We equip civil-protection and survey teams who watch fires, floods and borders from fields without a runway. We need a twin-boom, electric, fixed-wing reconnaissance drone that two people can carry, assemble and fly.

1. Supply 60 aircraft a year.
2. Carry a 1 kg camera module that comes off in the field as one unit. It holds our zoom camera: 40 mm wide, 44 high, 79 long with its lens, 170 g, with four M2 threads on a 20 mm square underneath.
3. The camera must look from 15° above the horizon to straight down, and to either side, without turning the aircraft.
4. Fly for 90 minutes at about 60 km/h.
5. Take off from a person's hands at no more than 10 kg, and land on short grass without the camera's optics touching the ground.
6. Assembled, stay within 4.0 m span and 1.6 m length. Packed, no piece may be longer than 1.75 m.
7. Withstand 3 g in gusts and pull-ups.
8. If one power source fails, radio and flight controls must stay alive.
9. A person must be able to stop all propulsion from at least 400 mm behind the propellers.
10. Run on 22.2 V, to suit our chargers. Batteries must change with the aircraft assembled.
11. Work in light rain, and in full sun at 40 °C.
12. Send live video and take commands at 10 km.

The maker has sheet cutting and folding, machining, welding, plastics moulding and forming, polymer and metal printing, woodworking, painting, anodising and electronics assembly, with the usual trade suppliers. It has no room for laminating composites.

# The design

**What 90 minutes and a hand launch ask**

1. I design for 8.5 kg, or 83 N. A 3.6 m wing with a 215 mm chord, tapering to 135 mm at the tips, has about 0.68 m². That is 122 N/m². At 60 km/h the lift coefficient is 122/170 = 0.72. With a maximum of 1.2, the aircraft stalls near 13 m/s.
2. A throw gives less speed than that, so thrust must supply the rest. Two propellers at 35 N each give 70 N, or 0.84 of the weight.
3. At 3 g each outer panel lifts 70 N, taken 460 mm from its root. Full elevator loads the tailplane with 40 N.

**Keeping the camera off the grass and the propellers out of its nose**

4. The pod stands on a pylon above the wing. Under the wing, its 138 mm barrel would need legs longer than that. Above it, the barrel clears the ground by about 158 mm, and the aircraft lands on two skids under the booms.
5. One pusher with the same disc area would be 483 × √2 = 683 mm across. Just behind the wing the booms are 740 mm apart between centres and 70 mm wide, which leaves only 670 mm, and its blades would pass the thrower at launch. Two 19-inch tractors on the booms avoid both, and unequal thrust steers in yaw without rudders.
6. A blade pointing down would reach about 170 mm below the skids. The controllers therefore park the propellers level, and the blades fold 75° back beside the booms.

**A wing that packs**

7. Two halves of a 3.6 m wing are 1.8 m each, which is too long. I use a 1,310 mm centre section and two panels raised 6°. With its joiners left in, the centre section is about 1,550 mm long.
8. Each panel slides on a kinked 7075 joiner and a 6 mm peg, and one M4 screw locks it. The joint carries 70 × 0.46 = 32 N m. The joiner's weakest section, at the screw's thread, sees about 110 MPa, far below yield.
9. The spars are folded 5052 channels, 1.2 mm thick in the centre and 0.8 mm in the panels. Without relief from the booms' weight, the middle carries about 96 N m, or 135 MPa against a yield near 190 MPa.
10. A printed 1.2 mm nylon skin would weigh 2 × 0.68 × 1.2 × 1.01 = 1.6 kg. Hot-formed 0.6 mm polycarbonate weighs about 1.0 kg, but needs support. Plywood stringers divide it behind the spar into strips about 30 mm wide.

**Booms that hold packs and tail**

11. Each boom carries its own 8 Ah pack just behind its motor controller, so motor current never crosses the wing. The packs' weight, mostly ahead of the wing, balances the tail.
12. The boom shells are printed nylon, 1.2 mm thick. A 20 × 18 mm carbon tube runs through them to the fin. Half the tail load, 20 N at 0.84 m behind the rear wing screw, gives 17 N m and 62 MPa in the tube.
13. The tailplane spar is a 10 × 0.5 mm tube. Even with all 40 N at the middle between the fins, it sees 7.4 N m and about 220 MPa, below the 6061 alloy's yield near 275 MPa.
14. Boom and pod screws clamp aluminium bushes onto aluminium inserts, so nylon creep cannot slacken them.

**Drives and moving axes**

15. Propellers: 35 N of static thrust takes 309 W ideally, or about 475 W at 65% efficiency. At 4,500 rpm that is 1.0 N m. The motor gives 0.9 rated and 1.1 peak, so launch power is for short bursts. It has two ball bearings.
16. Blades: 19 g at about 110 mm radius and 5,500 rpm pulls with roughly 700 N. The yoke's cheeks see 23 MPa beside the 4 mm pivot.
17. Ailerons and elevator: at 25 m/s, with a hinge coefficient of 0.3, the elevator needs 383 × 0.71 × 0.035² × 0.3 = 0.10 N m, and the ailerons slightly less. Each servo is rated at 0.5 N m. Arm and horn are both 15 mm long, so surface and servo turn equally.
18. Turret: roll is endless, and tilt runs from 20° up to 110° down. Even the whole 1 kg module, 5 mm off its axis, would ask only 0.05 N m in level flight. The direct-drive motors are rated at 0.10 in roll and 0.06 in tilt. An aluminium fork holds the ball between the tilt motor and a 688 bearing. Four rubber isolators separate the turret from the airframe.

**Power, leads and stopping**

19. A fused tap from each pack runs through the wing to the pod, where diodes join them. Either pack keeps radio, autopilot and servos alive.
20. Panels, booms, tailplane, pod and camera module each connect through a keyed plug. The turret's leads pass a slip ring and hollow shafts. The elevator's lead runs inside the left boom tube. Slack behind the camera module lets it slide out before it is unplugged.
21. The main switch and a safety plug sit on top of the pod, at the wing's trailing edge. Pulling the plug disables both motor controllers.
22. Two crossed antennas stand in the pod's tail cone, away from the navigation receiver.

**Making 60 a year**

- Skins: polycarbonate, laser-cut flat and wrapped hot round a form. Each closes at the trailing edge, so it needs no nose seam.
- Wing spars, avionics tray, ground plane, roll plate and camera frame: laser-cut aluminium, folded where needed. Tail spar and joiner sockets: 6061 tube and box section, sawn to length.
- Plain ribs, rear webs, stringers and battery trays: 3 mm laser-cut plywood. Stringers and the ribs they cross are halved into each other.
- Boom, pod and fin shells, and ribs with screw or plug seats: sintered nylon. The booms are split into lengths that fit the printer.
- Joiners, yokes and fork: milled. Bushes, inserts, firewalls, axle and lens ring: turned.
- Horns and bulkheads: laser-cut phenolic laminate.
- Bought: motors, blades, servos, controllers, packs, camera, dome, window, slip ring, bearing, autopilot, radio, carbon tubes and rods, connectors and screws.

**Assembly and service**

1. Bond ribs, webs and stringers to the spars, lay the leads, then close the skins.
2. Hang the control surfaces on their carbon rods. These stay unbonded and can be drawn out.
3. Bond the booms; fit controllers, motors and packs.
4. Equip the avionics tray outside the pod, then lower it in.
5. Build the ball, close the fork round it, and slide the turret into the barrel.
6. Join booms, tailplane, pod, camera module and panels. Fit the propellers, and the safety plug last.

To change a pack, pull the safety plug, undo one hatch screw, unplug the pack, open its strap and lift it out nose first. The plug goes back last, with both hatches shut.

**Check against the brief**

1. 60 a year: to be tested on a first batch; no piece needs an injection mould.
2. Camera module: the camera fits, and two screws release the module. Its 1 kg is to be weighed.
3. View: 20° up, straight down and square to either side are met, except for what booms and propellers hide. Looking down, the 30 mm lens reaches 15 mm behind the ball's centre. A barrel starting at 10 mm would cover about a tenth of it, and leave it clear only to 86°. The barrel therefore starts at 30 mm, and the dome's skirt is 42 mm long. Over the 24 mm from lens to rim, that clears the picture to about 30° behind its middle; the zoom's widest setting must be checked against this. To either side the booms hide a band about 19° to 31° below the horizon, and some oblique forward views pass through the propeller discs. Can the buyer accept the hidden band? Only another layout would clear it.
4. Endurance: to be tested, and at risk. With 85% of 355 Wh usable, 90 minutes allows 201 W. After 35 W for electronics and 60% drive efficiency, drag may be only 6 N, a glide ratio of 14. The real drag has to be worked out before release. If it exceeds this limit, less what the fan under point 11 takes, the packs and their bays must grow.
5. Mass: met at 8.5 kg, though the first aircraft may reach 8.8 kg. Launch and landing: to be tested.
6. Size: met, at 3.60 × 1.40 m; longest packed piece about 1.55 m. Whether two people can carry, assemble and fly it is to be tried on the first aircraft.
7. 3 g: to be tested. The spars and joiners have margin, but the bonded joints need a load test.
8. Power failure: met for radio and controls. One motor stops, however, and without rudders the pilot must throttle back and land. At launch that comes too late, so the autopilot must cut the other motor itself when one controller falls silent, or reports no current while told to drive. A motor idled to steer doesn't count. The model has the telemetry lines for this, but not the rule itself, which must still be written. How fast it acts has to be tested.
9. Stopping: met, about 480 mm behind the propellers.
10. Pack change: met, as the packs lift out past the wing. 22.2 V: to be confirmed. Fully charged, the 6S packs reach 6 × 4.2 = 25.2 V, and the motor controllers are listed for 25 V: their supplier must confirm the higher voltage, or others must be fitted.
11. Weather: to be tested in rain and in flight, but missed on the ground in full sun. The booms are drained, not sealed. I estimate 79 °C at the autopilot in flight in 40 °C sun; a switched-on aircraft on the ground needs shade after a quarter of an hour. The pod needs a fan and hooded openings; their size has to be worked out, and they cost some endurance.
12. 10 km link: to be tested.

The centre of gravity, estimated 76 mm behind the leading edge, is at the rear of the range I want. It must be checked before the first flight.

**What holds up release**

The fan and openings under point 11 are not yet in the model that follows, and hold up its release. So do the drag under point 4, the motor cut-off under point 8 and the controllers' voltage under point 10. Until the cut-off has passed its test, nobody may launch the aircraft by hand.

design.py (build123d, millimetres) builds the pieces and their assembly, and ends with product, the parts list, where each made piece names the folder of its shop programs. Its other words: bodies: what moves as one, the first standing still; joins: how the copies of a body hold; joints: a tree, each at 0 in the pose drawn; stops: copies that meet at the end of a range; loops: pins that close a linkage; cables: drawn only; order: each copy with the way it comes from, and how far; show: about six seconds of the product at work; yearly: how many are made in a year; spec: the ratings, loads, sizes and flows of such a product; drives: what moves each axis; tools: tool points with their payload; balances: it walks, flies, swims or balances. Part 1 of 4:

FILE: design.py
"""Twin-boom electric reconnaissance drone: a three-piece wing, two folding propellers, and a camera pod on a pylon."""

import math
from functools import cache

from build123d import *


# ---------------------------------------------------------------- general
GLUE = 0.15  # bond line
SLIP = 0.3  # play of printed pieces that come apart
PLY = 3  # ribs, webs and battery trays
LAMINATE = 2  # horns and bulkheads
PILOT_22, PILOT_29 = 1.7, 2.3  # holes for the 2.2 and 2.9 thread-forming screws
LEAD_IN = 0.3
CLEAR = {2: 2.4, 2.5: 2.9, 3: 3.4, 4: 4.5, 5: 5.5}
ALL = (-2000, 2000)
SIDES = (1, -1)  # the aircraft's left side lies at +x

# ---------------------------------------------------------------- wing: y aft of the leading edge, z above the flat underside
WING_Z, INCIDENCE, DIHEDRAL = 94, 2.5, 6
CENTRE_HALF, PANEL_LENGTH, TIP_CAP = 655, 1138, 12
ROOT_CHORD, TIP_CHORD, TIP_LEAD = 215, 135, 25
SKIN = 0.6
FIT = SKIN + GLUE
EDGE = 5.6  # so much of a section's sharp tail is cut off
THICKNESS, WEDGE = 13, 14  # per cent of the chord; degrees at the trailing edge
SLOPE = math.tan(math.radians(WEDGE))
# A section is a polygon in per cent of the chord, from the tail over the top, with a radius in mm at each corner.
WING_FOIL = ((100 - THICKNESS / SLOPE, THICKNESS, 190), (17, THICKNESS, 62), (3.7, 8.7, 16), (-1.4, 3, 3), (7, 0, 36))
WEB_Y = 61.2  # rear face of the spars' web
CENTRE_GAUGE, CENTRE_FLANGE, PANEL_GAUGE, PANEL_FLANGES = 1.2, 20, 0.8, (16, 7)
SPAR_SETBACK = 29  # from the joint to the end of a spar
REAR_WEB, REAR_WEB_HEIGHT = 47.7, 10.3  # its rear face from the section's sharp tail
CENTRE_RIBS, PANEL_RIBS = (190, 520), (170, 460, 745, 950)
CABLE_Y = 100
# Two stringers, as deep as the wing, part the skin behind the spar into strips of about 30: these stay flat at 3 g and 30 K of sun.
STRINGERS, STRINGER_END, PANEL_STRINGER, HALF_LAP = ((111, 83), (140, 99)), 635, (22, 1124), PLY + 2 * GLUE  # y at root and tip; their ends
STRINGER_RAIL, STRINGER_WINDOW, STRINGER_PITCH, SERVO_NOTCH, SERVO_ROOM = 4, 30, 38, (348, 416), 13
END_RIB, END_WALL, ROOT_BAND = 10, 1.5, 4
JOINER_HEIGHT, JOINER_WIDTH, JOINER_LEG, JOINER_SCREW, JOINER_LEAD = 19.9, 7.9, 120, 22, 6
JOINER_HOLES, JOINER_HOLE, JOINER_THREAD = (45, 63, 81, 99), 12, 10
SOCKET_HEIGHT, SOCKET_WIDTH, SOCKET_WALL, SOCKET_LENGTH, SOCKET_Z = 22, 10, 0.9, 122, 14
SOCKET_Y = WEB_Y + GLUE + SOCKET_WIDTH / 2
KINK = SOCKET_Z * math.tan(math.radians(DIHEDRAL / 2))  # from the joint to the joiner's bend
SOCKET_X, JOINER_SCREW_X = CENTRE_HALF - 2 - SOCKET_LENGTH / 2, CENTRE_HALF - KINK - JOINER_SCREW
SOCKET_SCREW = JOINER_SCREW_X - SOCKET_X
SOCKET_S = KINK + JOINER_SCREW + SOCKET_SCREW  # the socket's middle on a panel
PEG, PEG_LENGTH, PEG_OUT, PEG_Y, PEG_Z, PEG_LEAD = 6, 30, 14, 145, 9, 2
FIXINGS = (48, 140)  # the two screws of the pod, and of each boom
FIXING_RIB, BUSH_LENGTH, BUSH_PILOT, BUSH_D, BUSH_FLANGE, BUSH_RIM, BUSH_LEAD = 16, 20, 7, 8.9, 11, 1, 0.7
INSERT_D, INSERT_LENGTH, INSERT_BORE, INSERT_GROOVES, INSERT_GROOVE, INSERT_SUNK = 12, 17, 9, (-10, -14), (1.5, 0.6), 0.2
SCREW_WELL, SMALL_WELL = 11.4, 8.2
PLUG_WIDTH, PLUG_LENGTH, POD_PLUG_LENGTH, PLUG_BODY, PLUG_NOSE, PLUG_PLAY, RECEPTACLE_BODY = 8, 20, 28, 10, 5, 0.2, 12
POD_PLUG_Z, PANEL_PLUG_S, PANEL_PLUG_Z, LEAD_ROOM, LEDGE = 25, 1.4, 13, 9, 2

# ---------------------------------------------------------------- control surfaces: origin on the hinge line at the horn
NOSE_R = 5
CONTROL_TAIL = NOSE_R / math.tan(math.radians(WEDGE / 2))  # from the hinge to the sharp tail
AILERON_S, AILERON = 402, (-345, 345)  # place of the horn on the panel
ELEVATOR_X, ELEVATOR_HALF = -10, 355
ELEVATOR = (-ELEVATOR_HALF - ELEVATOR_X, ELEVATOR_HALF - ELEVATOR_X)
END_GAP, COVE, WEB_BACK = 1, -3.8, CONTROL_TAIL - REAR_WEB
HINGE_ROD, HINGE_BORE, HINGE_X, HINGE_LUG, HINGE_SLOT, HINGE_OPEN, HINGE_LEAD = 2.95, 3, 120, 3, 4, 60, 0.8
AILERON_ROD, ELEVATOR_ROD, ROD_PLAY, ROD_WAY, ROD_SLEEVE = (-408.5, 349.5), 810, 0.5, 3.3, 6
CONTROL_RIB, CONTROL_RIB_TAIL, STOP_RIB, ROD_INSERT, ROD_BOSS = 4, 27, 9, 6, 8.2
LEVER, PUSHROD, FORK_WIDTH, FORK_LENGTH = 15, 48, 4.6, 16
HORN_FOOT, HORN_EYE, HORN_HOLE, HORN_LEVERS = (3, 21), 3, 2.05, (LEVER, 22)  # the outer hole gives a smaller throw
SERVO_X, SERVO_Y, SERVO_HALF = (5, 40), (-7.5, 22.5), 5  # the case from the arm and the output's axis
SERVO_LUGS, LUG_HALF = [(x, y) for x in (10, 35) for y in (-11.5, 26.5)], 0.75
SERVO_PLUG, SERVO_SOCKET = (8, 3, 7.5), 6
SERVO_BAY, COVER_LAP, COVER_SEAT = ((-6, 42), (-15.5, 30.5)), 2, -2.5
FAIRING_Y, FAIRING_HALF, FAIRING_DEPTH = (-34, 0, 18), 7, 15  # nose, deepest place and mouth

# ---------------------------------------------------------------- tail
TAIL_Y, TAIL_Z, TAIL_HALF = 955, 336, 400
TAIL_INCIDENCE = -4.5  # of the underside: the aircraft trims at 16 m/s with the elevator neutral
TAIL_SPAR, TAIL_SPAR_AT, TUBE_WALL = 10, (24, 8.8), 0.5
TAIL_RIBS, FIN_RIB, TAIL_SCREW_Y, TAIL_SEAT, TAIL_PLUG_Y, TAIL_PIN_Y, TAIL_PIN = (130, 260), 14, 38, 8, 60, 80, 4
TAIL_BUSH, TAIL_FLANGE, TAIL_WELL, TAIL_INSERT, TAIL_GROOVES = 8, 10, 10.4, 10, (-3.5, -7)
TAIL_STRINGER_Y, TAIL_STRINGER = 50, (40, 362)
FIN_FOIL = ((50, 5, 500), (18, 5, 170), (4, 3, 18), (-1.6, 0, 2.2), (4, -3, 18), (18, -5, 170), (50, -5, 500))
FIN_ROOT, FIN_TOP, FIN_Z = (888, 190), (TAIL_Y + 7, 121), TAIL_Z + 12  # leading edge and chord; height of the upper section
FIN_WALL, FIN_CAP, FIN_WEBS = 0.9, 13, (950, 1045)

# ---------------------------------------------------------------- booms
BOOM_X, THRUST_Z, BOOM_Z = 370, 78, 54
# y, half width, keel, crown
BOOM_ROWS = ((-264, 27, 51, 105), (-235, 31, 41, 106), (-195, 34, 27, 105), (-145, 37, 15, 103), (-70, 39.5, 9, 100), (20, 41, 9, 96),
             (110, 39.5, 12, 90), (215, 35, 18, 83.5), (320, 30, 24, 81.5), (410, 27, 27, 81), (450, 26, 28, 80))
BOOM_NOSE, BOOM_JOINTS, BOOM_END = -262.5, (70, 410, 645, 880), 1092  # in lengths that the printer takes
CONE = ((410, 27), (1060, 10))  # y and radius
BOOM_WALL, LAP = 1.2, 12
BOOM_TUBE, BOOM_TUBE_BORE, BOOM_TUBE_Y, TUBE_FRAMES = 20, 18, (56, 956), (62, 152, 252)  # a frame behind each wing screw
DECK_Z, DECK, HATCH_Y, HATCH_SCREW_Y, SADDLE_END = 82, 2, (-195, -0.5), -187, 205
BAY_HALF, BAY_Y, BAY_MOUTH = 25.8, (-181, 40), (27.5, -30)  # the mouth is wider as far as the strap
PACK_WIDTH, PACK_HEIGHT, PACK_Y, PACK_Z, PACK_ROUND = 50, 54, (-141, 39), 25.5, 9
PACK_STOPS, PACK_STOP_Z, GUARD_Y, GUARD_Z = (PACK_Y[0] - 2.5, PACK_Y[1] + 2.5), (40, 48), (-240, -200), (54.3, 55.5)
TRAY_HALF, TRAY_Y, FORMERS, STRAP_Y, STRAP = 17, (-130, 39), (-110, 0), -50, (20, 1.2)
SHELF_Z, SHELF_Y, SHELF_HALF, ESC_SIZE, ESC_Y, ESC_LUGS, ESC_LUG = 35, (-200, PACK_STOPS[0]), 24, (26, 50, 12), -171, ((17, 16), (-17, 16)), 2
ESC_PLUGS, ESC_SOCKET = {"Phase plug": ((20, 7, 16), (0, -5.5)), "Bus plug": ((12, 4, 10), (-5, 4)), "Index plug": ((6, 4, 10), (8, 4))}, 6  # size and place
XT60, XT60_PLUG, XT60_SOCKET, PACK_PLUG_Y = (8, 16, 16), 13, 8, 16  # XT60 plugs and sockets
FUSE_HOLDER, FUSE, FUSE_BLADES = (6, 14, 12), (3.8, 10.9, 8.8), (0.8, 2.8, 7.5)  # mini blade fuse, ISO 8820-3 type F
FUSE_AT = (-18.5, -171)
SCOOP_X, SCOOP_Z, SCOOP_Y, SCOOP_R = 28.5, 76, (-250, -215), 6
OUTLETS, LOUVRES, LOUVRE = (226, 236, 262), range(-174, -145, 7), (36, 4)
DRAIN, DRAIN_Y = 4, -153  # just ahead of the skid
SKID_Y, SOLE_Y, SKID_HALF, SKID, SKID_END = (-150, 190), (-60, 130), 9, 2, 1.4  # the flat sole lies under the centre of gravity
TAIL_SKID_Y, TAIL_SKID_HALF, TAIL_SKID = (1005, 1058), 5, 1.5
SADDLE_PLAN = ((29, HATCH_Y[1] + 0.3), (24.5, 105), (10, SADDLE_END - SLIP))

# ---------------------------------------------------------------- propeller drive: z ahead of the motor's face
MOTOR_Y, PROP_ANGLE = -261, 4
MOTOR_D, MOTOR_LENGTH, MOTOR_BASE, MOTOR_HUB, MOTOR_PCD = 42, 60, 13, 30, 25  # 4260 outrunner
SHAFT, SHAFT_COLLAR, SHAFT_FLAT, STUD_RELIEF, STUD_END, TIP_THREAD = 8, 11, 3.5, (22, 24, 6.2), 35, 7  # its shaft ends in M8
FIREWALL, FIREWALL_D, FIREWALL_FLANGE, FIREWALL_BORE, FIREWALL_CUP, FIREWALL_EYE = 3, 50.8, 53, 44, 7.5, 12
FIREWALL_SCREW_Z, FIREWALL_SEAT, FIREWALL_ANGLES, VENT, VENT_PCD, VENTS = -3.5, 28, (90, 210, 330), 7, 36, 12
SPINNER_D, SPINNER_BORE, SPINNER_TIP, SPINNER_SEAT = 35, 32, 47, 42
ADAPTER_Z, SET_SCREW_Z, DRIVE_PIN, DRIVE_PIN_X, PIN_DEPTH = (6, 13, 15), 9.5, 3, 8, 4.5
PIN_SEAT, PIN_HOLE, PIVOT_HOLE, YOKE_SLOT = 2.98, 3.2, 4, 8.3
YOKE, YOKE_WIDTH, BLADE_PIN, BLADE_ROOT, ROOT_STOP = 8, 16, 27.5, 8, 4.15  # folding blade: 8 root, 4 pivot
FOLD = 75  # a folded blade passes boom and skid all the way round
HUB_Z = ADAPTER_Z[2] + YOKE / 2
PROP_PITCH = 305  # 19 x 12 inch
# radius, chord, thickness, rake ahead of the hub
BLADE_ROWS = ((33, 7, 6, 0), (42, 15, 5.5, 3), (54, 26, 5, 7), (72, 35, 4.6, 11), (100, 39, 4, 13), (135, 38, 3.4, 13), (170, 34, 2.8, 12),
              (205, 27, 2.2, 10), (228, 19, 1.7, 8), (237, 13, 1.3, 7), (241.5, 5, 0.8, 6.5))

# ---------------------------------------------------------------- pod: origin at the ball's centre
POD_Y, POD_Z = -150, 234
BARREL_R, POD_R, POD_WALL, MOUTH, SEAM, SEAM_LAP = 69, 68, 1.5, 30, 140, 14  # the mouth lies clear behind a lens that looks straight down
DOME_R, DOME_WALL, DOME_SKIRT = 66, 2, 42
POD_TAPER, POD_JOINT, POD_TAIL, POD_END = 270, 430, (525, 16), 537
TAIL_COLLAR = 44
POD_DECK, POD_HATCH, POD_BAY, POD_BAY_HALF, POD_HATCH_SCREWS = 44, (170, 340), (182, 328), 42, (176.5, 333.5)
LATCH_Y, LATCH_PAD = SEAM + 8, BARREL_R + 0.5
LATCHES, KEY_ANGLE = (Location(), Rot(0, 180, 0)), 30  # below and above
PYLON_FOIL = ((50, 12, 200), (16, 12, 60), (-4, 0, 12), (16, -12, 60), (50, -12, 200))
PYLON_ROWS, PYLON_LEAD, DUCT = ((5, 170), (95, 230)), 8, 20  # height over the wing's underside, and chord
PITOT_Z, PITOT_Y, PITOT_D = 32, (-46, 11, 21, 26), 4  # tip, plug, barbs and their ends
PITOT_PLUG, BARB, BARB_X, HOSE_DUCT, HOSE_DUCT_Y = 8, 2, 2.2, 14, 35
SHELF_TOP, AVIONICS_SHEET, AVIONICS_HALF, AVIONICS_Y = -20, 2, 41, (183, 327)
TRAY_POSTS = [(x, y) for x in (-35, 35) for y in (189, 254)]
AUTOPILOT, AUTOPILOT_Y, PAD = (44, 58, 16), 217, (12, 5)
PILOT_PORTS = {"turret": (-12, -18), "air data": (12, -18), "radio": (-12, 0), "receiver": (12, 0), "wing": (-12, 18), "power": (12, 18)}
SIGNAL_PLUG, RADIO_PLUG, SIGNAL_SOCKET, COAX_PLUG, COAX_X = (10, 4, 8), (16, 4, 8), 4, (4, 10), 22
RADIO, RADIO_Y, RADIO_SCREWS = (58, 56, 20), 216, [(x, y) for x in (-25.5, 25.5) for y in (-15, 15)]
POWER_BOARD, POWER_Y, POWER_HOLES, STANDOFF, PCB = (78, 62), 294, [(x, y) for x in (-35, 35) for y in (-27, 27)], 10, 1.6
POWER_PLUGS = {"wing": (-5.5, -25), "switch": (-33, -13), "radio": (-25.5, -25), "turret": (-34, 10), "autopilot": (24, -25), "safety": (13.3, -25)}
TRAY_SLOT, GROMMET = (38, 14, 255), 1
ANTENNA_AT, ANTENNA_LEAN, WHIP, SMA, SMA_HOLE = (8, 22), 45, 42, 6.35, 6.5  # SMA bulkhead jack, 1/4-36
RECEIVER, RECEIVER_AT, GROUND_PLANE, AIRSPEED, AIRSPEED_AT = (46, 46, 12), (215, 58), (76, 60, 0.8), (16, 20, 10), (32, 216)
WELL_HALF, WELL_Y, WELL_Z, SWITCH, SWITCH_Y, SAFETY_Y = 15, (348, POD_JOINT), 48, (19, 12.7), 361, 383  # the main switch and the safety plug
SWITCH_GRIP = 0.04  # the cut-out is so much shorter than the switch

# ---------------------------------------------------------------- turret
TILT = 20  # degrees down
BALL_R, BALL_WALL, BALL_SIDE, BALL_FACE = 56, 1.5, 42, -48
BALL_SCREWS = ((0, 46), (0, -46), (46, 0))
BALL_DOWELS, DOWEL, DOWEL_LENGTH, DOWEL_HOLE, DOWEL_DEPTH = ((32.5, 32.5), (-32.5, -32.5)), 3, 10, 3.02, 6
LENS_RING, LENS_NECK, LENS_BACK, LENS_Y, WINDOW, WINDOW_THICK, APERTURE = 54, 48, 52, (44.3, 45.6, 48.1, 51.5), 45, 1.5, 42
WINDOW_SEAT = LENS_Y[3] - WINDOW_THICK - 0.5
CHEEK_R, CHEEK_WALL, CHEEK_SCREW, CHEEK_SEAT = 57.5, 1.2, 14, 52
ARM_X, ARM, ARM_HALF, ARM_WINDOW, ARM_SCREW, ARM_DOWEL = 43.5, 6, 18, (32, 57, 22, 5), 7, 14
BRIDGE_Y, BRIDGE, BRIDGE_BORE, BRIDGE_THREAD, BRIDGE_HOLE, BRIDGE_HOLE_X = 62, 6, 16, 8, 14, 24
ROLL_MOTOR, TILT_MOTOR = (46, 24, 12.8, 28, 3), (35, 19, 6, 20, 2.5)  # across, long, bore, screw circle, screws
ROLL_PLATE_Y = BRIDGE_Y + BRIDGE + ROLL_MOTOR[1]
ROLL_PLATE, ROLL_PLATE_R, ISOLATOR, ISOLATOR_R, SLIP_RING, SLIP_RING_SCREW, SLIP_RING_FLANGE = 3, 49, (10, 12), 42, 12.4, 9, 2.5
SLIP_RING_ANGLES = (0, 120, 240)  # 12.4 capsule: three holes on an 18 circle
BULKHEAD_Y = ROLL_PLATE_Y + ROLL_PLATE + ISOLATOR[1]
BULKHEAD_R, LUG_R, LUG_ANGLES = 64.5, 60.3, (60, 120, 240, 300)
DRIVER, DRIVER_Z, DRIVER_SCREW, TURRET_PLUG, TURRET_SOCKET = (44, 30, 12), 31, 14, (18, 5, 12), 5
POCKET_X, POCKET_FLOOR = ARM_X - TILT_MOTOR[1], 2.5
AXLE_BORE, AXLE_SHOULDER, AXLE_FLANGE, AXLE_FLOAT, SIDE_WALL = 5, 10, 22, 0.8, 3
BEARING, BEARING_SEAT, BEARING_LIP, JOURNAL = (8, 16, 5), 16.02, 14, 7.98  # 688 bearing: its outer ring is bonded, and the journal slides in it
WIRE_HOLE, STATOR_PILOT, STOP, STOP_SEAT, STOP_R, TILT_RANGE = 8, 2, 4, 4.1, 24, (-20, 110)
CAMERA_HALF, CAMERA_Y, CAMERA_Z, CAMERA_SCREWS = 20, (-43, -22, 36), 22, [(x, y) for x in (-10, 10) for y in (-10, 10)]
FRAME, FRAME_HALF, FRAME_X, FRAME_Z, FRAME_SCREWS = 2, 16, (-24, POCKET_X - POCKET_FLOOR), (16, -37), [(-10, -32.5), (10, -32.5)]
IMU_BOARD, IMU_HOLES, IMU_PLUG, IMU_Z, IMU_SPACER, IMU_PCB = (30, 22), [(-11.5, 7), (11.5, -7)], (-11, -2), 2, 3, 1

# ---------------------------------------------------------------- where the parts of the aircraft lie
CRAFT = Pos(0, 0, SKID + GLUE - min(keel for _, _, keel, _ in BOOM_ROWS))  # the skids touch the floor
WING_SEAT = Pos(0, 0, WING_Z) * Rot(-INCIDENCE, 0, 0)
POD_SEAT = Pos(0, POD_Y, POD_Z)
FIN_SEAT = Pos(0, TAIL_Y, TAIL_Z) * Rot(-TAIL_INCIDENCE, 0, 0)
WING, POD, TAIL = CRAFT * WING_SEAT, CRAFT * POD_SEAT, CRAFT * FIN_SEAT
BOOMS = [CRAFT * Pos(side * BOOM_X, 0, 0) for side in SIDES]
SWEEP = math.degrees(math.atan((ROOT_CHORD - TIP_CHORD - TIP_LEAD) / PANEL_LENGTH))  # of the trailing edge, forward
MOTOR_SEAT = Pos(0, MOTOR_Y, THRUST_Z) * Rot(90, 0, 0)
BALL = POD * Rot(TILT, 0, 0)
ALONG_X, ALONG_Y, FLIP = Rot(0, 90, 0), Rot(-90, 0, 0), Rot(0, 180, 0)  # they turn z to +x, to +y and to -z
AGAINST_X, AGAINST_Y = Rot(0, -90, 0), Rot(90, 0, 0)


def station(s):
    """Chord and leading edge of an outer panel, s from its root."""
    return ROOT_CHORD + (TIP_CHORD - ROOT_CHORD) * s / PANEL_LENGTH, TIP_LEAD * s / PANEL_LENGTH


def roof(chord):
    return (chord + EDGE) * THICKNESS / 100


def web_front(chord, lead=0):
    return lead + chord + EDGE - REAR_WEB - PLY


def panel_seat(side):
    return Pos(side * CENTRE_HALF, 0, 0) * Rot(0, -side * DIHEDRAL, 0)


def aileron_seat(side):
    return Pos(side * AILERON_S, sum(station(AILERON_S)) + EDGE - CONTROL_TAIL, NOSE_R) * Rot(0, 0, -side * SWEEP)


def panel_plug_seat(side):
    return Pos(side * PANEL_PLUG_S, CABLE_Y, PANEL_PLUG_Z) * Rot(0, side * 90, 0)


ELEVATOR_SEAT = Pos(ELEVATOR_X, TIP_CHORD + EDGE - CONTROL_TAIL, NOSE_R)
SERVO_SEAT = Pos(0, -PUSHROD, 0)
# The mouths of the inserts in a saddle and in the pylon.
BOOM_INSERTS = [Pos(0, y, -INSERT_SUNK) for y in FIXINGS]
POD_INSERTS = [Pos(0, y, z) * FLIP for y, z in zip(FIXINGS, (roof(ROOT_CHORD) + INSERT_SUNK, 22))]
# Under the flange of each fixing bush: from above for a boom, and from below for the pod.
BOOM_BUSHES, POD_BUSHES = ([mouth * Pos(0, 0, BUSH_LENGTH - BUSH_PILOT) for mouth in mouths] for mouths in (BOOM_INSERTS, POD_INSERTS))
BOOM_PLUG_SEAT, POD_PLUG_SEAT = Pos(0, CABLE_Y, 0) * FLIP, Pos(0, CABLE_Y, POD_PLUG_Z)


# ================================================================ features
def patch(u=ALL, v=ALL, mode=Mode.ADD):
    """A rectangle between two pairs of limits."""
    with Locations((sum(u) / 2, sum(v) / 2)):
        Rectangle(abs(u[1] - u[0]), abs(v[1] - v[0]), mode=mode)


def block(x=ALL, y=ALL, z=ALL, mode=Mode.ADD):
    """A box between three pairs of limits."""
    with Locations((sum(x) / 2, sum(y) / 2, sum(z) / 2)):
        Box(abs(x[1] - x[0]), abs(y[1] - y[0]), abs(z[1] - z[0]), mode=mode)


def boss(d, x, y, z, mode=Mode.ADD):
    """A cylinder along the axis that is given as a pair of limits."""
    axis = [isinstance(v, tuple) for v in (x, y, z)].index(True)
    low, high = (x, y, z)[axis]
    middle = [(low + high) / 2 if k == axis else v for k, v in enumerate((x, y, z))]
    with Locations(Pos(*middle) * (ALONG_X, ALONG_Y, Location())[axis]):
        Cylinder(d / 2, abs(high - low), mode=mode)


def bore(d, x, y, z):
    boss(d, x, y, z, Mode.SUBTRACT)


def lead_in(d, place, size=LEAD_IN):
    """Chamfers the mouth of a hole; the place's z points out of it."""
    with Locations(place * Pos(0, 0, -size / 2)):
        Cone(d / 2 - 0.2, d / 2 + size + 0.2, size + 0.4, mode=Mode.SUBTRACT)


def about(middle, width):
    return middle - width / 2, middle + width / 2


def turned(*profile, plane=Plane.XZ):
    """The half section of a round piece, from (radius, length) corners."""
    with BuildSketch(plane) as half:
        with BuildLine():
            Polyline(*profile, close=True)
        make_face()
    return half.sketch


def plug_pocket(z=(-RECEPTACLE_BODY - GLUE, PLUG_BODY + GLUE), length=PLUG_LENGTH):
    block(about(0, PLUG_WIDTH + 2 * GLUE), about(0, length + 2 * GLUE), z, Mode.SUBTRACT)


def receptacle_seat(place, length=PLUG_LENGTH):
    """The receptacle stands on two ledges, and its leads leave its back through a window across the rib."""
    with Locations(place):
        plug_pocket(length=length)
        block(ALL, about(0, length - 2 * LEDGE), (-RECEPTACLE_BODY - LEAD_ROOM, -RECEPTACLE_BODY), Mode.SUBTRACT)


def plate(face, thickness):
    """A flat piece, cut from sheet, about its middle plane."""
    with BuildPart() as flat:
        extrude(face, thickness / 2, both=True)
    return flat.part


def tube(d, length):
    with BuildPart() as piece:
        boss(d, about(0, length), 0, 0)
        bore(d - 2 * TUBE_WALL, ALL, 0, 0)
    return piece.part


# ================================================================ sections
def foil_bends(corners, chord, lead=0):
    """Centre, radius and the two outward normals of each rounded corner of a section."""
    k = (chord + EDGE) / 100
    tail = Vector(lead + chord + EDGE, 0)
    points = [tail, *(Vector(lead + y * k, z * k) for y, z, _ in corners), tail]
    normals = [Vector((b - a).Y, (a - b).X).normalized() for a, b in zip(points, points[1:])]
    return [(p - (n + m) * (r / (1 + n.dot(m))), r, n, m) for p, (_, _, r), n, m in zip(points[1:], corners, normals, normals[1:])]


def foil(corners, chord, inset=0, lead=0, tip=0.17):
    """A section, inset all round. It ends at the chord, or sooner where it has thinned to tip."""
    bends = foil_bends(corners, chord, lead)
    over, under = bends[0][2], bends[-1][3]
    sharp = lead + chord + EDGE
    closing = over.X / over.Y - under.X / under.Y
    end = min(lead + chord, sharp - (tip + inset / over.Y - inset / under.Y) / closing)
    first, last = (Vector(end, ((sharp - end) * n.X - inset) / n.Y) for n in (over, under))
    with BuildSketch() as section:
        with BuildLine():
            here = first
            for centre, radius, n, m in bends:
                start, middle, stop = (centre + way.normalized() * (radius - inset) for way in (n, n + m, m))
                Line(here, start)
                ThreePointArc(start, middle, stop)
                here = stop
            Polyline(here, last, first)
        make_face()
    return section.sketch


def wing_section(x, chord, lead=0, inset=0, tip=0.17):
    return Plane.YZ.offset(x) * foil(WING_FOIL, chord, inset, lead, tip)


def control_section(inset, tail=CONTROL_TAIL - EDGE):
    """The round-nosed wedge of ailerons and elevator."""
    r, up = NOSE_R - inset, Vector(math.sin(math.radians(WEDGE)), math.cos(math.radians(WEDGE)))
    with BuildSketch() as section:
        with BuildLine():
            ThreePointArc(up * r, (-r, 0), (0, -r))
            Polyline((0, -r), (tail, -r), (tail, (r - tail * up.X) / up.Y), up * r)
        make_face()
    return section.sketch


def wedge_roof(y):
    """Height of a rib in the wedge, y aft of the hinge line."""
    return (NOSE_R - FIT - y * math.sin(math.radians(WEDGE))) / math.cos(math.radians(WEDGE))


def rib_hole(y, chord, lead=0):
    """Height of the middle, and diameter, of a rib's hole."""
    depth = min(roof(chord), (lead + chord + EDGE - y) * SLOPE) - 1
    return round(depth / 2, 1), round(depth / 2)


def stringer_height(y, chord, lead=0):
    """Between the skins, at the rear face of a stringer."""
    centre, radius, n, _ = foil_bends(WING_FOIL, chord, lead)[0]
    behind = max(y + PLY / 2 - centre.X, 0)
    on_arc = min(behind, (radius - FIT) * n.X)
    return centre.Y + math.sqrt((radius - FIT) ** 2 - on_arc ** 2) - (behind - on_arc) * SLOPE - FIT


def stringer_ys(s):
    return [root + (tip - root) * s / PANEL_LENGTH for root, tip in STRINGERS]


def half_lap(y, chord, lead=0):
    """The slot in a rib that a stringer drops into."""
    patch(about(y, HALF_LAP), (FIT + stringer_height(y, chord, lead) / 2 - GLUE, 40), Mode.SUBTRACT)


def rear_rib_face(chord, lead, gauge, flange):
    """From the inside of the spar's channel to the rear web."""
    with BuildSketch() as rib:
        add(foil(WING_FOIL, chord, FIT, lead))
        patch((WEB_Y + GLUE, web_front(chord, lead) - GLUE), mode=Mode.INTERSECT)
        for z, inward in ((FIT, 1), (roof(chord) - FIT, -1)):
            step, back = z + inward * (gauge + GLUE), WEB_Y - gauge + flange + 0.5
            notch = [(WEB_Y, z - inward), (back, z - inward), (back, step), (WEB_Y + 2, step), (WEB_Y, step + 2 * inward)]
            Polygon(*notch[::inward], align=None, mode=Mode.SUBTRACT)
    return rib.sketch


def rib_cells(s):
    """Middles of a rib's holes: before, between and behind the stringers."""
    front, back = stringer_ys(s)
    return front - (STRINGERS[0][0] - CABLE_Y), (front + back) / 2, (back + web_front(*station(s))) / 2


def plywood_rib(s, gauge, flange):
    with BuildSketch() as rib:
        add(rear_rib_face(*station(s), gauge, flange))
        for y in stringer_ys(s):
            half_lap(y, *station(s))
        for y in rib_cells(s):
            z, d = rib_hole(y, *station(s))
            with Locations((y, z)):
                Circle(d / 2, mode=Mode.SUBTRACT)
    return plate(rib.sketch, PLY)


def stringer(ends, heights, ribs, notch=()):
    """A strip on edge, with windows. It is halved into the ribs, and bridges a servo."""
    def height(x):
        return heights[0] + (heights[1] - heights[0]) * (x - ends[0]) / (ends[1] - ends[0])

    stops = sorted([*ends, *ribs, *notch])
    with BuildSketch() as strip:
        Polygon((ends[0], 0), (ends[1], 0), (ends[1], heights[1]), (ends[0], heights[0]), align=None)
        for x in ribs:
            patch(about(x, HALF_LAP), (-1, height(x) / 2 + GLUE), Mode.SUBTRACT)
        if notch:
            patch(notch, (-1, SERVO_ROOM), Mode.SUBTRACT)
        for a, b in (bay for bay in zip(stops, stops[1:]) if bay != notch):
            count = int((b - a - PLY) // STRINGER_PITCH)
            for x in (a + (b - a) * (k + 0.5) / count for k in range(count)):
                with Locations((x, height(x) / 2)):
                    SlotOverall(STRINGER_WINDOW, int(height(x)) - 2 * STRINGER_RAIL, mode=Mode.SUBTRACT)
    return plate(strip.sketch, PLY)


def nose_rib_face(chord, lead, gauge, hole=True):
    end = WEB_Y - gauge - GLUE
    with BuildSketch() as rib:
        add(foil(WING_FOIL, chord, FIT, lead))
        patch((-10, end), mode=Mode.INTERSECT)
        if hole:
            with Locations((end - 14, round(roof(chord) / 2, 1))):
                Circle(round(roof(chord) / 2) / 2, mode=Mode.SUBTRACT)
    return rib.sketch


def tail_rib_face(hole=True):
    with BuildSketch() as rib:
        add(foil(WING_FOIL, TIP_CHORD, FIT))
        patch((-10, web_front(TIP_CHORD) - GLUE), mode=Mode.INTERSECT)
        with Locations(TAIL_SPAR_AT):
            Circle(TAIL_SPAR / 2 + GLUE, mode=Mode.SUBTRACT)
        if hole:
            half_lap(TAIL_STRINGER_Y, TIP_CHORD)
            with Locations((TAIL_PLUG_Y, TAIL_SPAR_AT[1])):
                Circle(4.5, mode=Mode.SUBTRACT)
    return rib.sketch


def spar_height(s):
    return roof(station(s)[0]) - 2 * FIT


def panel_flange(s):
    return PANEL_FLANGES[0] + (PANEL_FLANGES[1] - PANEL_FLANGES[0]) * s / PANEL_LENGTH


def channel(length, heights, flanges, gauge):
    """A folded spar: the web lies on z = 0, and the flanges stand up."""
    with BuildPart() as spar:
        for x, height, flange in zip(about(0, length), heights, flanges):
            with BuildSketch(Plane.YZ.offset(x)):
                with Locations((0, flange)):
                    RectangleRounded(height, 2 * flange, 2 * gauge)
                    RectangleRounded(height - 2 * gauge, 2 * (flange - gauge), gauge, mode=Mode.SUBTRACT)
                patch(v=(-1, flange), mode=Mode.INTERSECT)
        loft(ruled=True)
    return spar.part


def rear_web(length):
    with BuildPart() as web:
        Box(length, REAR_WEB_HEIGHT, PLY)
    return web.part


# ================================================================ centre wing
CENTRE_SPAR = 2 * (CENTRE_HALF - SPAR_SETBACK)


def make_centre_skin():
    with BuildPart() as skin:
        with BuildSketch(Plane.YZ):
            add(foil(WING_FOIL, ROOT_CHORD))
            add(foil(WING_FOIL, ROOT_CHORD, SKIN), mode=Mode.SUBTRACT)
        extrude(amount=CENTRE_HALF, both=True)
        for x, head, shank in ((0, (-1, 5), (10, 40)), (BOOM_X, (10, 40), (-1, 5)), (-BOOM_X, (10, 40), (-1, 5))):
            for y in FIXINGS:
                bore(SCREW_WELL, x, y, head)
                bore(BUSH_D + 1, x, y, shank)
            with Locations((x, CABLE_Y)):
                plug_pocket(shank, PLUG_LENGTH if x else POD_PLUG_LENGTH)
        for side in SIDES:
            bore(SMALL_WELL, side * JOINER_SCREW_X, SOCKET_Y, (10, 40))
    return skin.part


def make_centre_spar():
    return channel(CENTRE_SPAR, [spar_height(0)] * 2, [CENTRE_FLANGE] * 2, CENTRE_GAUGE)


def make_centre_web():
    return rear_web(2 * (CENTRE_HALF - END_RIB - 1))


def make_centre_rib():
    return plywood_rib(0, CENTRE_GAUGE, CENTRE_FLANGE)


def centre_stringer(number, ends, rib):
    return stringer(ends, [stringer_height(STRINGERS[number - 1][0], ROOT_CHORD)] * 2, [rib])


INNER_BAY, OUTER_BAY = (FIXING_RIB / 2 + GLUE, BOOM_X - FIXING_RIB / 2 - GLUE), (BOOM_X + FIXING_RIB / 2 + GLUE, STRINGER_END)


def make_inner_stringer_a():
    return centre_stringer(1, INNER_BAY, CENTRE_RIBS[0])


def make_inner_stringer_b():
    return centre_stringer(2, INNER_BAY, CENTRE_RIBS[0])


def make_outer_stringer_a():
    return centre_stringer(1, OUTER_BAY, CENTRE_RIBS[1])


def make_outer_stringer_b():
    return centre_stringer(2, OUTER_BAY, CENTRE_RIBS[1])


def make_centre_nose_rib():
    return plate(nose_rib_face(ROOT_CHORD, 0, CENTRE_GAUGE), PLY)


def bush_seat(place):
    with Locations(place):
        bore(BUSH_D + 2 * GLUE, 0, 0, (-40, 0))
        bore(SCREW_WELL, 0, 0, (0, 40))


def front_fixing_rib(bush):
    with BuildPart() as rib:
        extrude(Plane.YZ * nose_rib_face(ROOT_CHORD, 0, CENTRE_GAUGE, hole=False), FIXING_RIB / 2, both=True)
        bore(16, ALL, 26, 13)
        bush_seat(bush)
    return rib.part


def rear_fixing_rib(bush, receptacle, length):
    with BuildPart() as rib:
        with BuildSketch(Plane.YZ):
            add(rear_rib_face(ROOT_CHORD, 0, CENTRE_GAUGE, CENTRE_FLANGE))
            with Locations((75, SOCKET_Z), (124, 12)):
                Circle(7, mode=Mode.SUBTRACT)
            with Locations((158, 7.5)):
                Circle(4, mode=Mode.SUBTRACT)
        extrude(amount=FIXING_RIB / 2, both=True)
        bush_seat(bush)
        receptacle_seat(receptacle, length)
    return rib.part


def make_front_boom_rib():
    return front_fixing_rib(BOOM_BUSHES[0])


def make_rear_boom_rib():
    return rear_fixing_rib(BOOM_BUSHES[1], BOOM_PLUG_SEAT, PLUG_LENGTH)


def make_front_pod_rib():
    return front_fixing_rib(POD_BUSHES[0])


def make_rear_pod_rib():
    return rear_fixing_rib(POD_BUSHES[1], POD_PLUG_SEAT, POD_PLUG_LENGTH)


def bush_profile(d, flange, length, lead):
    """Radius and z, from the shank's end to the flange's face."""
    r = d / 2
    return [(r - lead, -length), (r, lead - length), (r, 0), (flange / 2, 0), (flange / 2, BUSH_RIM)]


WING_BUSH_PROFILE, TAIL_BUSH_PROFILE = bush_profile(BUSH_D, BUSH_FLANGE, BUSH_LENGTH, BUSH_LEAD), bush_profile(TAIL_BUSH, TAIL_FLANGE, TAIL_SEAT - BUSH_RIM, LEAD_IN)


def flanged_bush(outside, hole):
    with BuildPart() as bush:
        revolve(turned((hole / 2, outside[0][1]), *outside, (hole / 2, BUSH_RIM)), Axis.Z)
    return bush.part


def make_fixing_bush():
    """It finds its insert before the connector engages, and bears on the floor there with 20 mm2: the screw clamps metal to metal."""
    return flanged_bush(WING_BUSH_PROFILE, CLEAR[5])


def potted_insert(d, length, thread, grooves):
    """The adhesive keys into its grooves, and carries none of the screw's preload."""
    width, depth = INSERT_GROOVE
    with BuildPart() as insert:
        boss(d, 0, 0, (-length, 0))
        for z in grooves:
            bore(d, 0, 0, about(z, width))
            boss(d - 2 * depth, 0, 0, about(z, width))
        bore(thread, 0, 0, ALL)
    return insert.part


def make_wing_insert():
    with BuildPart() as insert:
        add(potted_insert(INSERT_D, INSERT_LENGTH, 5, INSERT_GROOVES))
        bore(INSERT_BORE, 0, 0, (-BUSH_PILOT, 0))
        lead_in(INSERT_BORE, Location(), BUSH_LEAD)
    return insert.part


def make_joiner_socket():
    with BuildPart() as socket:
        with BuildSketch(Plane.YZ):
            Rectangle(SOCKET_WIDTH, SOCKET_HEIGHT)
            Rectangle(SOCKET_WIDTH - 2 * SOCKET_WALL, SOCKET_HEIGHT - 2 * SOCKET_WALL, mode=Mode.SUBTRACT)
        extrude(amount=SOCKET_LENGTH / 2, both=True)
        bore(CLEAR[4], SOCKET_SCREW, 0, (0, SOCKET_HEIGHT))
    return socket.part


JOINER_LEGS = [Rot(0, 0, side * DIHEDRAL / 2) for side in SIDES]


def joiner_face():
    half, lead = JOINER_HEIGHT / 2, JOINER_LEG - JOINER_LEAD
    leg = [(lead, -half), (JOINER_LEG, 1.5 - half), (JOINER_LEG, half - 1.5), (lead, half)]
    right = [Vector(p).rotate(Axis.Z, DIHEDRAL / 2) for p in leg]
    kink = half / math.cos(math.radians(DIHEDRAL / 2))
    with BuildSketch() as bar:
        Polygon((0, -kink), *((p.X, p.Y) for p in right), (0, kink), *((-p.X, p.Y) for p in right[::-1]), align=None)
        with Locations([turn * Pos(side * x, 0) for side, turn in zip(SIDES, JOINER_LEGS) for x in JOINER_HOLES]):
            Circle(JOINER_HOLE / 2, mode=Mode.SUBTRACT)
    return bar.sketch


def make_joiner():
    with BuildPart() as joiner:
        extrude(joiner_face(), JOINER_WIDTH / 2, both=True)
        for side, turn in zip(SIDES, JOINER_LEGS):
            with Locations(turn * Pos(side * JOINER_SCREW, JOINER_HEIGHT / 2, 0) * ALONG_Y):
                tapped(4, 0.7, JOINER_THREAD)
    return joiner.part


def tapped(d, pitch, depth):
    """A blind thread down from z = 0, drilled three pitches deeper."""
    boss(d, 0, 0, (-depth, 0), Mode.SUBTRACT)
    boss(d - pitch, 0, 0, (-depth - 3 * pitch, 0), Mode.SUBTRACT)


def socket_sleeve(x):
    block(x, about(SOCKET_Y, SOCKET_WIDTH + 3.4), (FIT + 1, SOCKET_Z + SOCKET_HEIGHT / 2 + 2))
    block(ALL, about(SOCKET_Y, SOCKET_WIDTH + 2 * GLUE), about(SOCKET_Z, SOCKET_HEIGHT + 2 * GLUE), Mode.SUBTRACT)


def make_joint_rib_left():
    """Closes the centre wing; it takes the panel's peg and plug, and keeps the aileron's rod in."""
    inner = CENTRE_HALF - END_RIB
    with BuildPart() as room:
        extrude(wing_section(inner, ROOT_CHORD, inset=FIT + END_WALL, tip=2), END_RIB - 2)
        block(y=about(ROOT_CHORD + EDGE - CONTROL_TAIL, 10), mode=Mode.SUBTRACT)
    with BuildPart() as rib:
        extrude(wing_section(inner, ROOT_CHORD, inset=FIT, tip=1), END_RIB)
        add(room.part, mode=Mode.SUBTRACT)
        socket_sleeve((inner, CENTRE_HALF))
        block((inner - 5, CENTRE_HALF), about(CABLE_Y, PLUG_LENGTH + 4), about(PANEL_PLUG_Z, PLUG_WIDTH + 6))
        boss(PEG + 6, (inner - 8, CENTRE_HALF), PEG_Y, PEG_Z)
        with Locations(panel_seat(1)):
            bore(PEG + SLIP, (-PEG_OUT - 6, 5), PEG_Y, PEG_Z)
            with Locations(panel_plug_seat(1)):
                plug_pocket()
                bore(6, 0, 0, (-25, 0))
            with Locations(aileron_seat(1)):
                bore(HINGE_BORE + 1.5, (AILERON_ROD[0] - ROD_PLAY, 0), 0, 0)
        lead_in(PEG + SLIP, Pos(CENTRE_HALF, PEG_Y, PEG_Z / math.cos(math.radians(DIHEDRAL))) * ALONG_X, PEG_LEAD)
    return rib.part


def make_joint_rib_right():
    return mirror(make_joint_rib_left(), Plane.YZ)


# ================================================================ outer panels
PANEL_SPAR = (SPAR_SETBACK, PANEL_LENGTH - END_RIB - 2)
PANEL_WEB = (ROOT_BAND + END_RIB + 2, PANEL_LENGTH - END_RIB - 2)


def control_openings(ends, servo_side):
    """The cove of a control surface, and the bay of its servo."""
    block((ends[0] - END_GAP, ends[1] + END_GAP), (COVE, 60), mode=Mode.SUBTRACT)
    with Locations(SERVO_SEAT):
        block(tuple(servo_side * x for x in SERVO_BAY[0]), SERVO_BAY[1], (-NOSE_R - 1, 0), Mode.SUBTRACT)


def make_panel_skin_left():
    with BuildPart() as skin:
        for inset, mode in ((0, Mode.ADD), (SKIN, Mode.SUBTRACT)):
            loft([wing_section(s, *station(s), inset) for s in (ROOT_BAND, PANEL_LENGTH)], ruled=True, mode=mode)
        with Locations(aileron_seat(1)):
            control_openings(AILERON, -1)
        bore(SMALL_WELL, KINK + JOINER_SCREW, SOCKET_Y, (10, 40))
    return skin.part


def make_panel_skin_right():
    return mirror(make_panel_skin_left(), Plane.YZ)


def make_panel_spar():
    return channel(PANEL_SPAR[1] - PANEL_SPAR[0], [spar_height(s) for s in PANEL_SPAR], [panel_flange(s) for s in PANEL_SPAR], PANEL_GAUGE)


def make_panel_web():
    return rear_web(PANEL_WEB[1] - PANEL_WEB[0])


def panel_rib(number):
    s = PANEL_RIBS[number - 1] + PLY / 2
    return plywood_rib(s, PANEL_GAUGE, panel_flange(s))


STRINGER_SKEWS = [math.degrees(math.atan((tip - root) / PANEL_LENGTH)) for root, tip in STRINGERS]


def panel_stringer(number):
    def along(stations):
        return tuple(s / math.cos(math.radians(STRINGER_SKEWS[number - 1])) for s in stations)

    heights = [stringer_height(stringer_ys(s)[number - 1], *station(s)) for s in PANEL_STRINGER]
    return stringer(along(PANEL_STRINGER), heights, along(PANEL_RIBS), along(SERVO_NOTCH))


def make_panel_stringer_a():
    return panel_stringer(1)


def make_panel_stringer_b():
    return panel_stringer(2)


def panel_nose_rib(number):
    return plate(nose_rib_face(*station(PANEL_RIBS[number - 1] + PLY / 2), PANEL_GAUGE), PLY)


def make_panel_rib_a():
    return panel_rib(1)


def make_panel_rib_b():
    return panel_rib(2)


def make_panel_rib_c():
    return panel_rib(3)


def make_panel_rib_d():
    return panel_rib(4)


def make_nose_rib_a():
    return panel_nose_rib(1)


def make_nose_rib_b():
    return panel_nose_rib(2)


def make_nose_rib_c():
    return panel_nose_rib(3)


def make_nose_rib_d():
    return panel_nose_rib(4)


def make_root_rib_left():
    """Its band is a wedge that takes up the dihedral, and its sleeve leads the aileron's rod to the first hinge."""
    inner = ROOT_BAND + END_RIB
    with BuildPart() as rib:
        extrude(wing_section(0, *station(ROOT_BAND)), ROOT_BAND)
        extrude(wing_section(ROOT_BAND, *station(inner), FIT, 1), END_RIB)
        extrude(wing_section(ROOT_BAND + 1, *station(inner), FIT + END_WALL, 2), END_RIB, mode=Mode.SUBTRACT)
        socket_sleeve((1, inner))
        block((1, inner), about(CABLE_Y, PLUG_LENGTH + 4), about(PANEL_PLUG_Z, PLUG_WIDTH + 4))
        boss(PEG + 5, (1, PEG_LENGTH - PEG_OUT + 2), PEG_Y, PEG_Z)
        bore(PEG + GLUE, (-1, PEG_LENGTH - PEG_OUT), PEG_Y, PEG_Z)
        with Locations(panel_plug_seat(1)):
            plug_pocket()
            bore(6, 0, 0, (0, 25))
        with Locations(aileron_seat(1)):
            boss(ROD_SLEEVE, (1 - AILERON_S, AILERON[0] - END_GAP - CONTROL_RIB - SLIP), 0, 0)
            bore(ROD_WAY, ALL, 0, 0)
        with Locations(Rot(0, DIHEDRAL, 0)):
            block(x=(-20, 0.05), mode=Mode.SUBTRACT)
    return rib.part


def make_root_rib_right():
    return mirror(make_root_rib_left(), Plane.YZ)


def make_tip_cap_left():
    with BuildPart() as cap:
        loft([wing_section(0, TIP_CHORD), wing_section(TIP_CAP - 3, TIP_CHORD), wing_section(TIP_CAP, TIP_CHORD, inset=1.2, tip=0.8)], ruled=True)
        extrude(wing_section(-END_RIB, TIP_CHORD, inset=FIT, tip=1), END_RIB)
        extrude(wing_section(-END_RIB, TIP_CHORD, inset=FIT + 1, tip=1.5), END_RIB + TIP_CAP - 2, mode=Mode.SUBTRACT)
    return cap.part


def make_tip_cap_right():
    return mirror(make_tip_cap_left(), Plane.YZ)


# ================================================================ control surfaces
def control_skin(ends):
    with BuildPart() as skin:
        with BuildSketch(Plane.YZ.offset(ends[0])):
            add(control_section(0))
            add(control_section(SKIN), mode=Mode.SUBTRACT)
        extrude(amount=ends[1] - ends[0])
        corner = Vector(-2 * NOSE_R, 0).rotate(Axis.Z, HINGE_OPEN)
        with BuildSketch(*(Plane.YZ.offset(side * HINGE_X) for side in SIDES)):
            Polygon((0, 0), (corner.X, -corner.Y), (-2 * NOSE_R, 0), (corner.X, corner.Y), align=None)
        extrude(amount=HINGE_SLOT / 2, both=True, mode=Mode.SUBTRACT)
        block(about(0, LAMINATE + 2 * GLUE), (HORN_FOOT[0] - GLUE, HORN_FOOT[1] + GLUE), (-NOSE_R - 1, -3), Mode.SUBTRACT)
    return skin.part


def make_aileron_skin():
    return control_skin(AILERON)


def make_elevator_skin():
    return control_skin(ELEVATOR)


def hinge_bore(width):
    """It is funnelled on both faces, so that the rod finds it."""
    bore(HINGE_BORE, ALL, 0, 0)
    for side in SIDES:
        lead_in(HINGE_BORE, Pos(side * width / 2, 0, 0) * Rot(0, side * 90, 0), HINGE_LEAD)


def make_control_rib():
    with BuildPart() as rib:
        extrude(Plane.YZ * control_section(FIT, CONTROL_RIB_TAIL), CONTROL_RIB / 2, both=True)
        hinge_bore(CONTROL_RIB)
    return rib.part


def cove_face():
    front, floor = WEB_BACK + GLUE, FIT - NOSE_R
    with BuildSketch(Plane.YZ) as face:
        Polygon((front, floor), (CONTROL_RIB_TAIL, floor), (CONTROL_RIB_TAIL, wedge_roof(CONTROL_RIB_TAIL)), (front, wedge_roof(front)), align=None)
    return face.sketch


def make_cove_rib():
    with BuildPart() as rib:
        extrude(cove_face(), CONTROL_RIB / 2, both=True)
        hinge_bore(CONTROL_RIB)
    return rib.part


def make_stop_rib():
    """Closes an aileron's cove at its outer end. The rod stops in a blind hole; there is one for either wing."""
    with BuildPart() as rib:
        extrude(cove_face(), STOP_RIB / 2, both=True)
        for side in SIDES:
            with Locations(Pos(side * STOP_RIB / 2, 0, 0) * Rot(0, side * 90, 0)):
                bore(ROD_WAY, 0, 0, (-CONTROL_RIB, 0))
                lead_in(ROD_WAY, Location(), HINGE_LEAD)
    return rib.part


def make_hinge_bracket():
    front = WEB_BACK + GLUE
    with BuildPart() as bracket:
        block(about(0, 16), (front, front + 1.2), about(0, 8.4))
        block(about(0, HINGE_LUG), (front, 0), about(0, 4.4))
        boss(6.4, about(0, HINGE_LUG), 0, 0)
        hinge_bore(HINGE_LUG)
    return bracket.part


def horn_face():
    front, back = HORN_FOOT
    with BuildSketch() as horn:
        with BuildLine():
            eye = CenterArc((0, -HORN_LEVERS[1]), HORN_EYE, 180, 135)
            Polyline(eye @ 1, (back, -NOSE_R - 0.5), (back, wedge_roof(back)), (front, wedge_roof(front)), (front, -NOSE_R - 0.5), (-HORN_EYE, 1.5 - LEVER), eye @ 0)
        make_face()
    return horn.sketch


def make_horn():
    with BuildPart() as horn:
        extrude(horn_face(), LAMINATE / 2, both=True)
        for lever in HORN_LEVERS:
            bore(HORN_HOLE, 0, -lever, ALL)
    return horn.part

def make_servo_tray():
    (x0, x1), (y0, y1), floor = *SERVO_BAY, FIT - NOSE_R
    with BuildPart() as tray:
        block((x0 - 2, x1 + 2), (y0 - 2, y1 + 2), (floor, SERVO_HALF + 1.5))
        block((x0 - 2, x1 + 2), (y1, PUSHROD + WEB_BACK - PLY - GLUE), (floor, floor + 4))
        block((x0 - 0.5, x1 + 0.5), (y0 - 0.5, y1 + 0.5), (-10, SERVO_HALF + 0.5), Mode.SUBTRACT)
        block(about(sum(SERVO_X) / 2, 24), about(sum(SERVO_Y) / 2, 26), mode=Mode.SUBTRACT)
        block((x1, x1 + 3), about(sum(SERVO_Y) / 2, 12), (-10, 3), Mode.SUBTRACT)  # way of the servo's lead
        for x, y in SERVO_LUGS:
            boss(7, x, y, (LUG_HALF, 8))
            bore(PILOT_22, x, y, ALL)
    return tray.part


def make_servo_tray_left():
    return mirror(make_servo_tray(), Plane.YZ)


def make_servo_cover():
    """Its four posts clamp the servo's lugs to the tray."""
    (x0, x1), (y0, y1) = SERVO_BAY
    with BuildPart() as cover:
        with BuildSketch(Plane.XY.offset(-NOSE_R - 1.1)):
            with Locations(((x0 + x1) / 2, (y0 + y1) / 2)):
                RectangleRounded(x1 - x0 + 2 * COVER_LAP, y1 - y0 + 2 * COVER_LAP, 3)
            SlotOverall(17, 3.2, rotation=90, mode=Mode.SUBTRACT)
        extrude(amount=1)
        for x, y in SERVO_LUGS:
            boss(7, x, y, (-NOSE_R - 1, -LUG_HALF))
            bore(4.6, x, y, (-10, COVER_SEAT))
            bore(CLEAR[2], x, y, ALL)
    return cover.part


def make_servo_cover_left():
    return mirror(make_servo_cover(), Plane.YZ)


def make_link_fairing():
    nose, deepest, mouth = FAIRING_Y
    with BuildPart() as hood:
        for wall, mode in ((0, Mode.ADD), (1, Mode.SUBTRACT)):
            with BuildSketch(Plane.YZ):
                with Locations((deepest, -NOSE_R)):
                    Ellipse(deepest - nose - 3 * wall, FAIRING_DEPTH - wall)
                patch((deepest, 50), mode=Mode.SUBTRACT)
                patch((deepest, mouth + wall), about(-NOSE_R, 2 * (FAIRING_DEPTH - wall)))
            extrude(amount=FAIRING_HALF - wall, both=True, mode=mode)
        block(z=(-NOSE_R - GLUE, 20), mode=Mode.SUBTRACT)
        block(y=(SERVO_BAY[1][0] - COVER_LAP - SLIP, 50), z=(-NOSE_R - 1.2, 0), mode=Mode.SUBTRACT)
        bore(6, ALL, 0, -LEVER)  # for the link's bolt and nut
    return hood.part


# ================================================================ tailplane
TAIL_FRAME = 2 * (TAIL_HALF - END_RIB - 1)


def make_tail_skin():
    with BuildPart() as skin:
        with BuildSketch(Plane.YZ):
            add(foil(WING_FOIL, TIP_CHORD))
            add(foil(WING_FOIL, TIP_CHORD, SKIN), mode=Mode.SUBTRACT)
        extrude(amount=TAIL_HALF, both=True)
        with Locations(ELEVATOR_SEAT):
            control_openings(ELEVATOR, 1)
        for x in (BOOM_X, -BOOM_X):
            bore(TAIL_WELL, x, TAIL_SCREW_Y, (8, 30))
            bore(TAIL_BUSH + 1, x, TAIL_SCREW_Y, (-1, 5))
            bore(CLEAR[4], x, TAIL_PIN_Y, (-1, 5))
        with Locations((BOOM_X, TAIL_PLUG_Y)):
            plug_pocket((-1, 5))
    return skin.part


def make_tail_spar():
    return tube(TAIL_SPAR, TAIL_FRAME)


def make_tail_web():
    return rear_web(TAIL_FRAME)


def make_tail_rib():
    return plate(tail_rib_face(), PLY)


def make_tail_stringer():
    return stringer(TAIL_STRINGER, [stringer_height(TAIL_STRINGER_Y, TIP_CHORD)] * 2, TAIL_RIBS)


def make_fin_rib():
    with BuildPart() as rib:
        extrude(Plane.YZ * tail_rib_face(hole=False), FIN_RIB / 2, both=True)
        bore(TAIL_BUSH + 2 * GLUE, 0, TAIL_SCREW_Y, ALL)
        bore(TAIL_WELL, 0, TAIL_SCREW_Y, (TAIL_SEAT - BUSH_RIM, 30))
        bore(TAIL_PIN + SLIP, 0, TAIL_PIN_Y, (0, 8))
        lead_in(TAIL_PIN + SLIP, Pos(0, TAIL_PIN_Y, FIT) * FLIP)
        receptacle_seat(Pos(0, TAIL_PLUG_Y) * FLIP)
    return rib.part


def make_tail_bush():
    """It bears on the fin's insert: the screw clamps metal to metal."""
    return flanged_bush(TAIL_BUSH_PROFILE, CLEAR[4])


def make_tail_insert():
    return potted_insert(TAIL_BUSH, TAIL_INSERT, 4, TAIL_GROOVES)


ROD_SCREW_SEAT = Pos(TIP_CAP, TIP_CHORD + EDGE - CONTROL_TAIL, NOSE_R) * ALONG_X


def make_tail_cap_left():
    """A tip cap with a sleeve for the elevator's rod, which a set screw in a heat-set insert shuts in."""
    with BuildPart() as cap:
        add(make_tip_cap_left())
        with Locations(ROD_SCREW_SEAT):
            boss(ROD_BOSS, 0, 0, (-TIP_CAP, -1))
            boss(ROD_SLEEVE, 0, 0, (ELEVATOR_HALF + END_GAP + CONTROL_RIB + SLIP - TAIL_HALF - TIP_CAP, -1))
            bore(ROD_WAY, 0, 0, ALL)
            bore(5, 0, 0, (-ROD_INSERT - 1.5, 0))
    return cap.part


def make_tail_cap_right():
    return mirror(make_tail_cap_left(), Plane.YZ)


# ================================================================ booms
def boom_row(y):
    """Half width, keel and crown, on curves that pass through the rows and never overshoot them."""
    rows = BOOM_ROWS
    rates = [[(v - u) / (b[0] - a[0]) for u, v in zip(a, b)] for a, b in zip(rows, rows[1:])]
    slopes = [rates[0], *([2 * p * q / (p + q) if p * q > 0 else 0 for p, q in zip(a, b)] for a, b in zip(rates, rates[1:])), rates[-1]]
    k = max(k for k in range(len(rows) - 1) if rows[k][0] <= y)
    h = rows[k + 1][0] - rows[k][0]
    t = (y - rows[k][0]) / h
    return [(1 + 2 * t) * (1 - t) ** 2 * a + t * (1 - t) ** 2 * h * p + t * t * (3 - 2 * t) * b + t * t * (t - 1) * h * q
            for a, b, p, q in zip(rows[k], rows[k + 1], slopes[k], slopes[k + 1])][1:]


@cache
def nacelle(inset):
    """The front of a boom: ellipses, lofted."""
    first, last, steps, sections = BOOM_ROWS[0][0], BOOM_ROWS[-1][0], 21, []
    for y in (first + (last - first) * k / steps for k in range(steps + 1)):
        half, keel, crown = boom_row(y)
        turns = [k * math.tau / 16 for k in range(16)]
        ring = [Vector((half - inset) * math.sin(t), y, (keel + crown) / 2 + ((crown - keel) / 2 - inset) * math.cos(t)) for t in turns]
        sections.append(Wire([Edge.make_spline(ring, periodic=True, parameters=list(range(17)))]))
    return Solid.make_loft(sections)


@cache
def cone(inset):
    """The rear of a boom: a slim cone with a round end."""
    (y0, r0), (y1, r1) = CONE
    with BuildPart() as body:
        with BuildSketch(Plane.XY.offset(BOOM_Z)):
            with BuildLine():
                side = Line((r0 - inset, y0), (r1 - inset, y1))
                blend = TangentArc(side @ 1, (5 - inset, BOOM_END - 3 - inset), tangent=side % 1)
                ThreePointArc(blend @ 1, (3 - inset / 2, BOOM_END - 0.9 - inset), (0, BOOM_END - inset))
                Polyline((0, BOOM_END - inset), (0, y0), side @ 0)
            make_face()
        revolve(axis=Axis((0, 0, BOOM_Z), (0, 1, 0)))
    return body.part


def length_of(body, y, z=ALL, x=ALL):
    """What lies of a body between limits."""
    with BuildPart() as piece:
        add(body)
        block(x, y, z, Mode.INTERSECT)
    return piece.part


def spigot(shape, y, z=ALL):
    """The lap that enters the next section of a boom."""
    with BuildPart() as lap:
        add(length_of(shape(BOOM_WALL / 2), (y - 3, y), z))
        add(length_of(shape(BOOM_WALL + GLUE), (y, y + LAP), z))
        add(shape(2 * BOOM_WALL + GLUE), mode=Mode.SUBTRACT)
    return lap.part
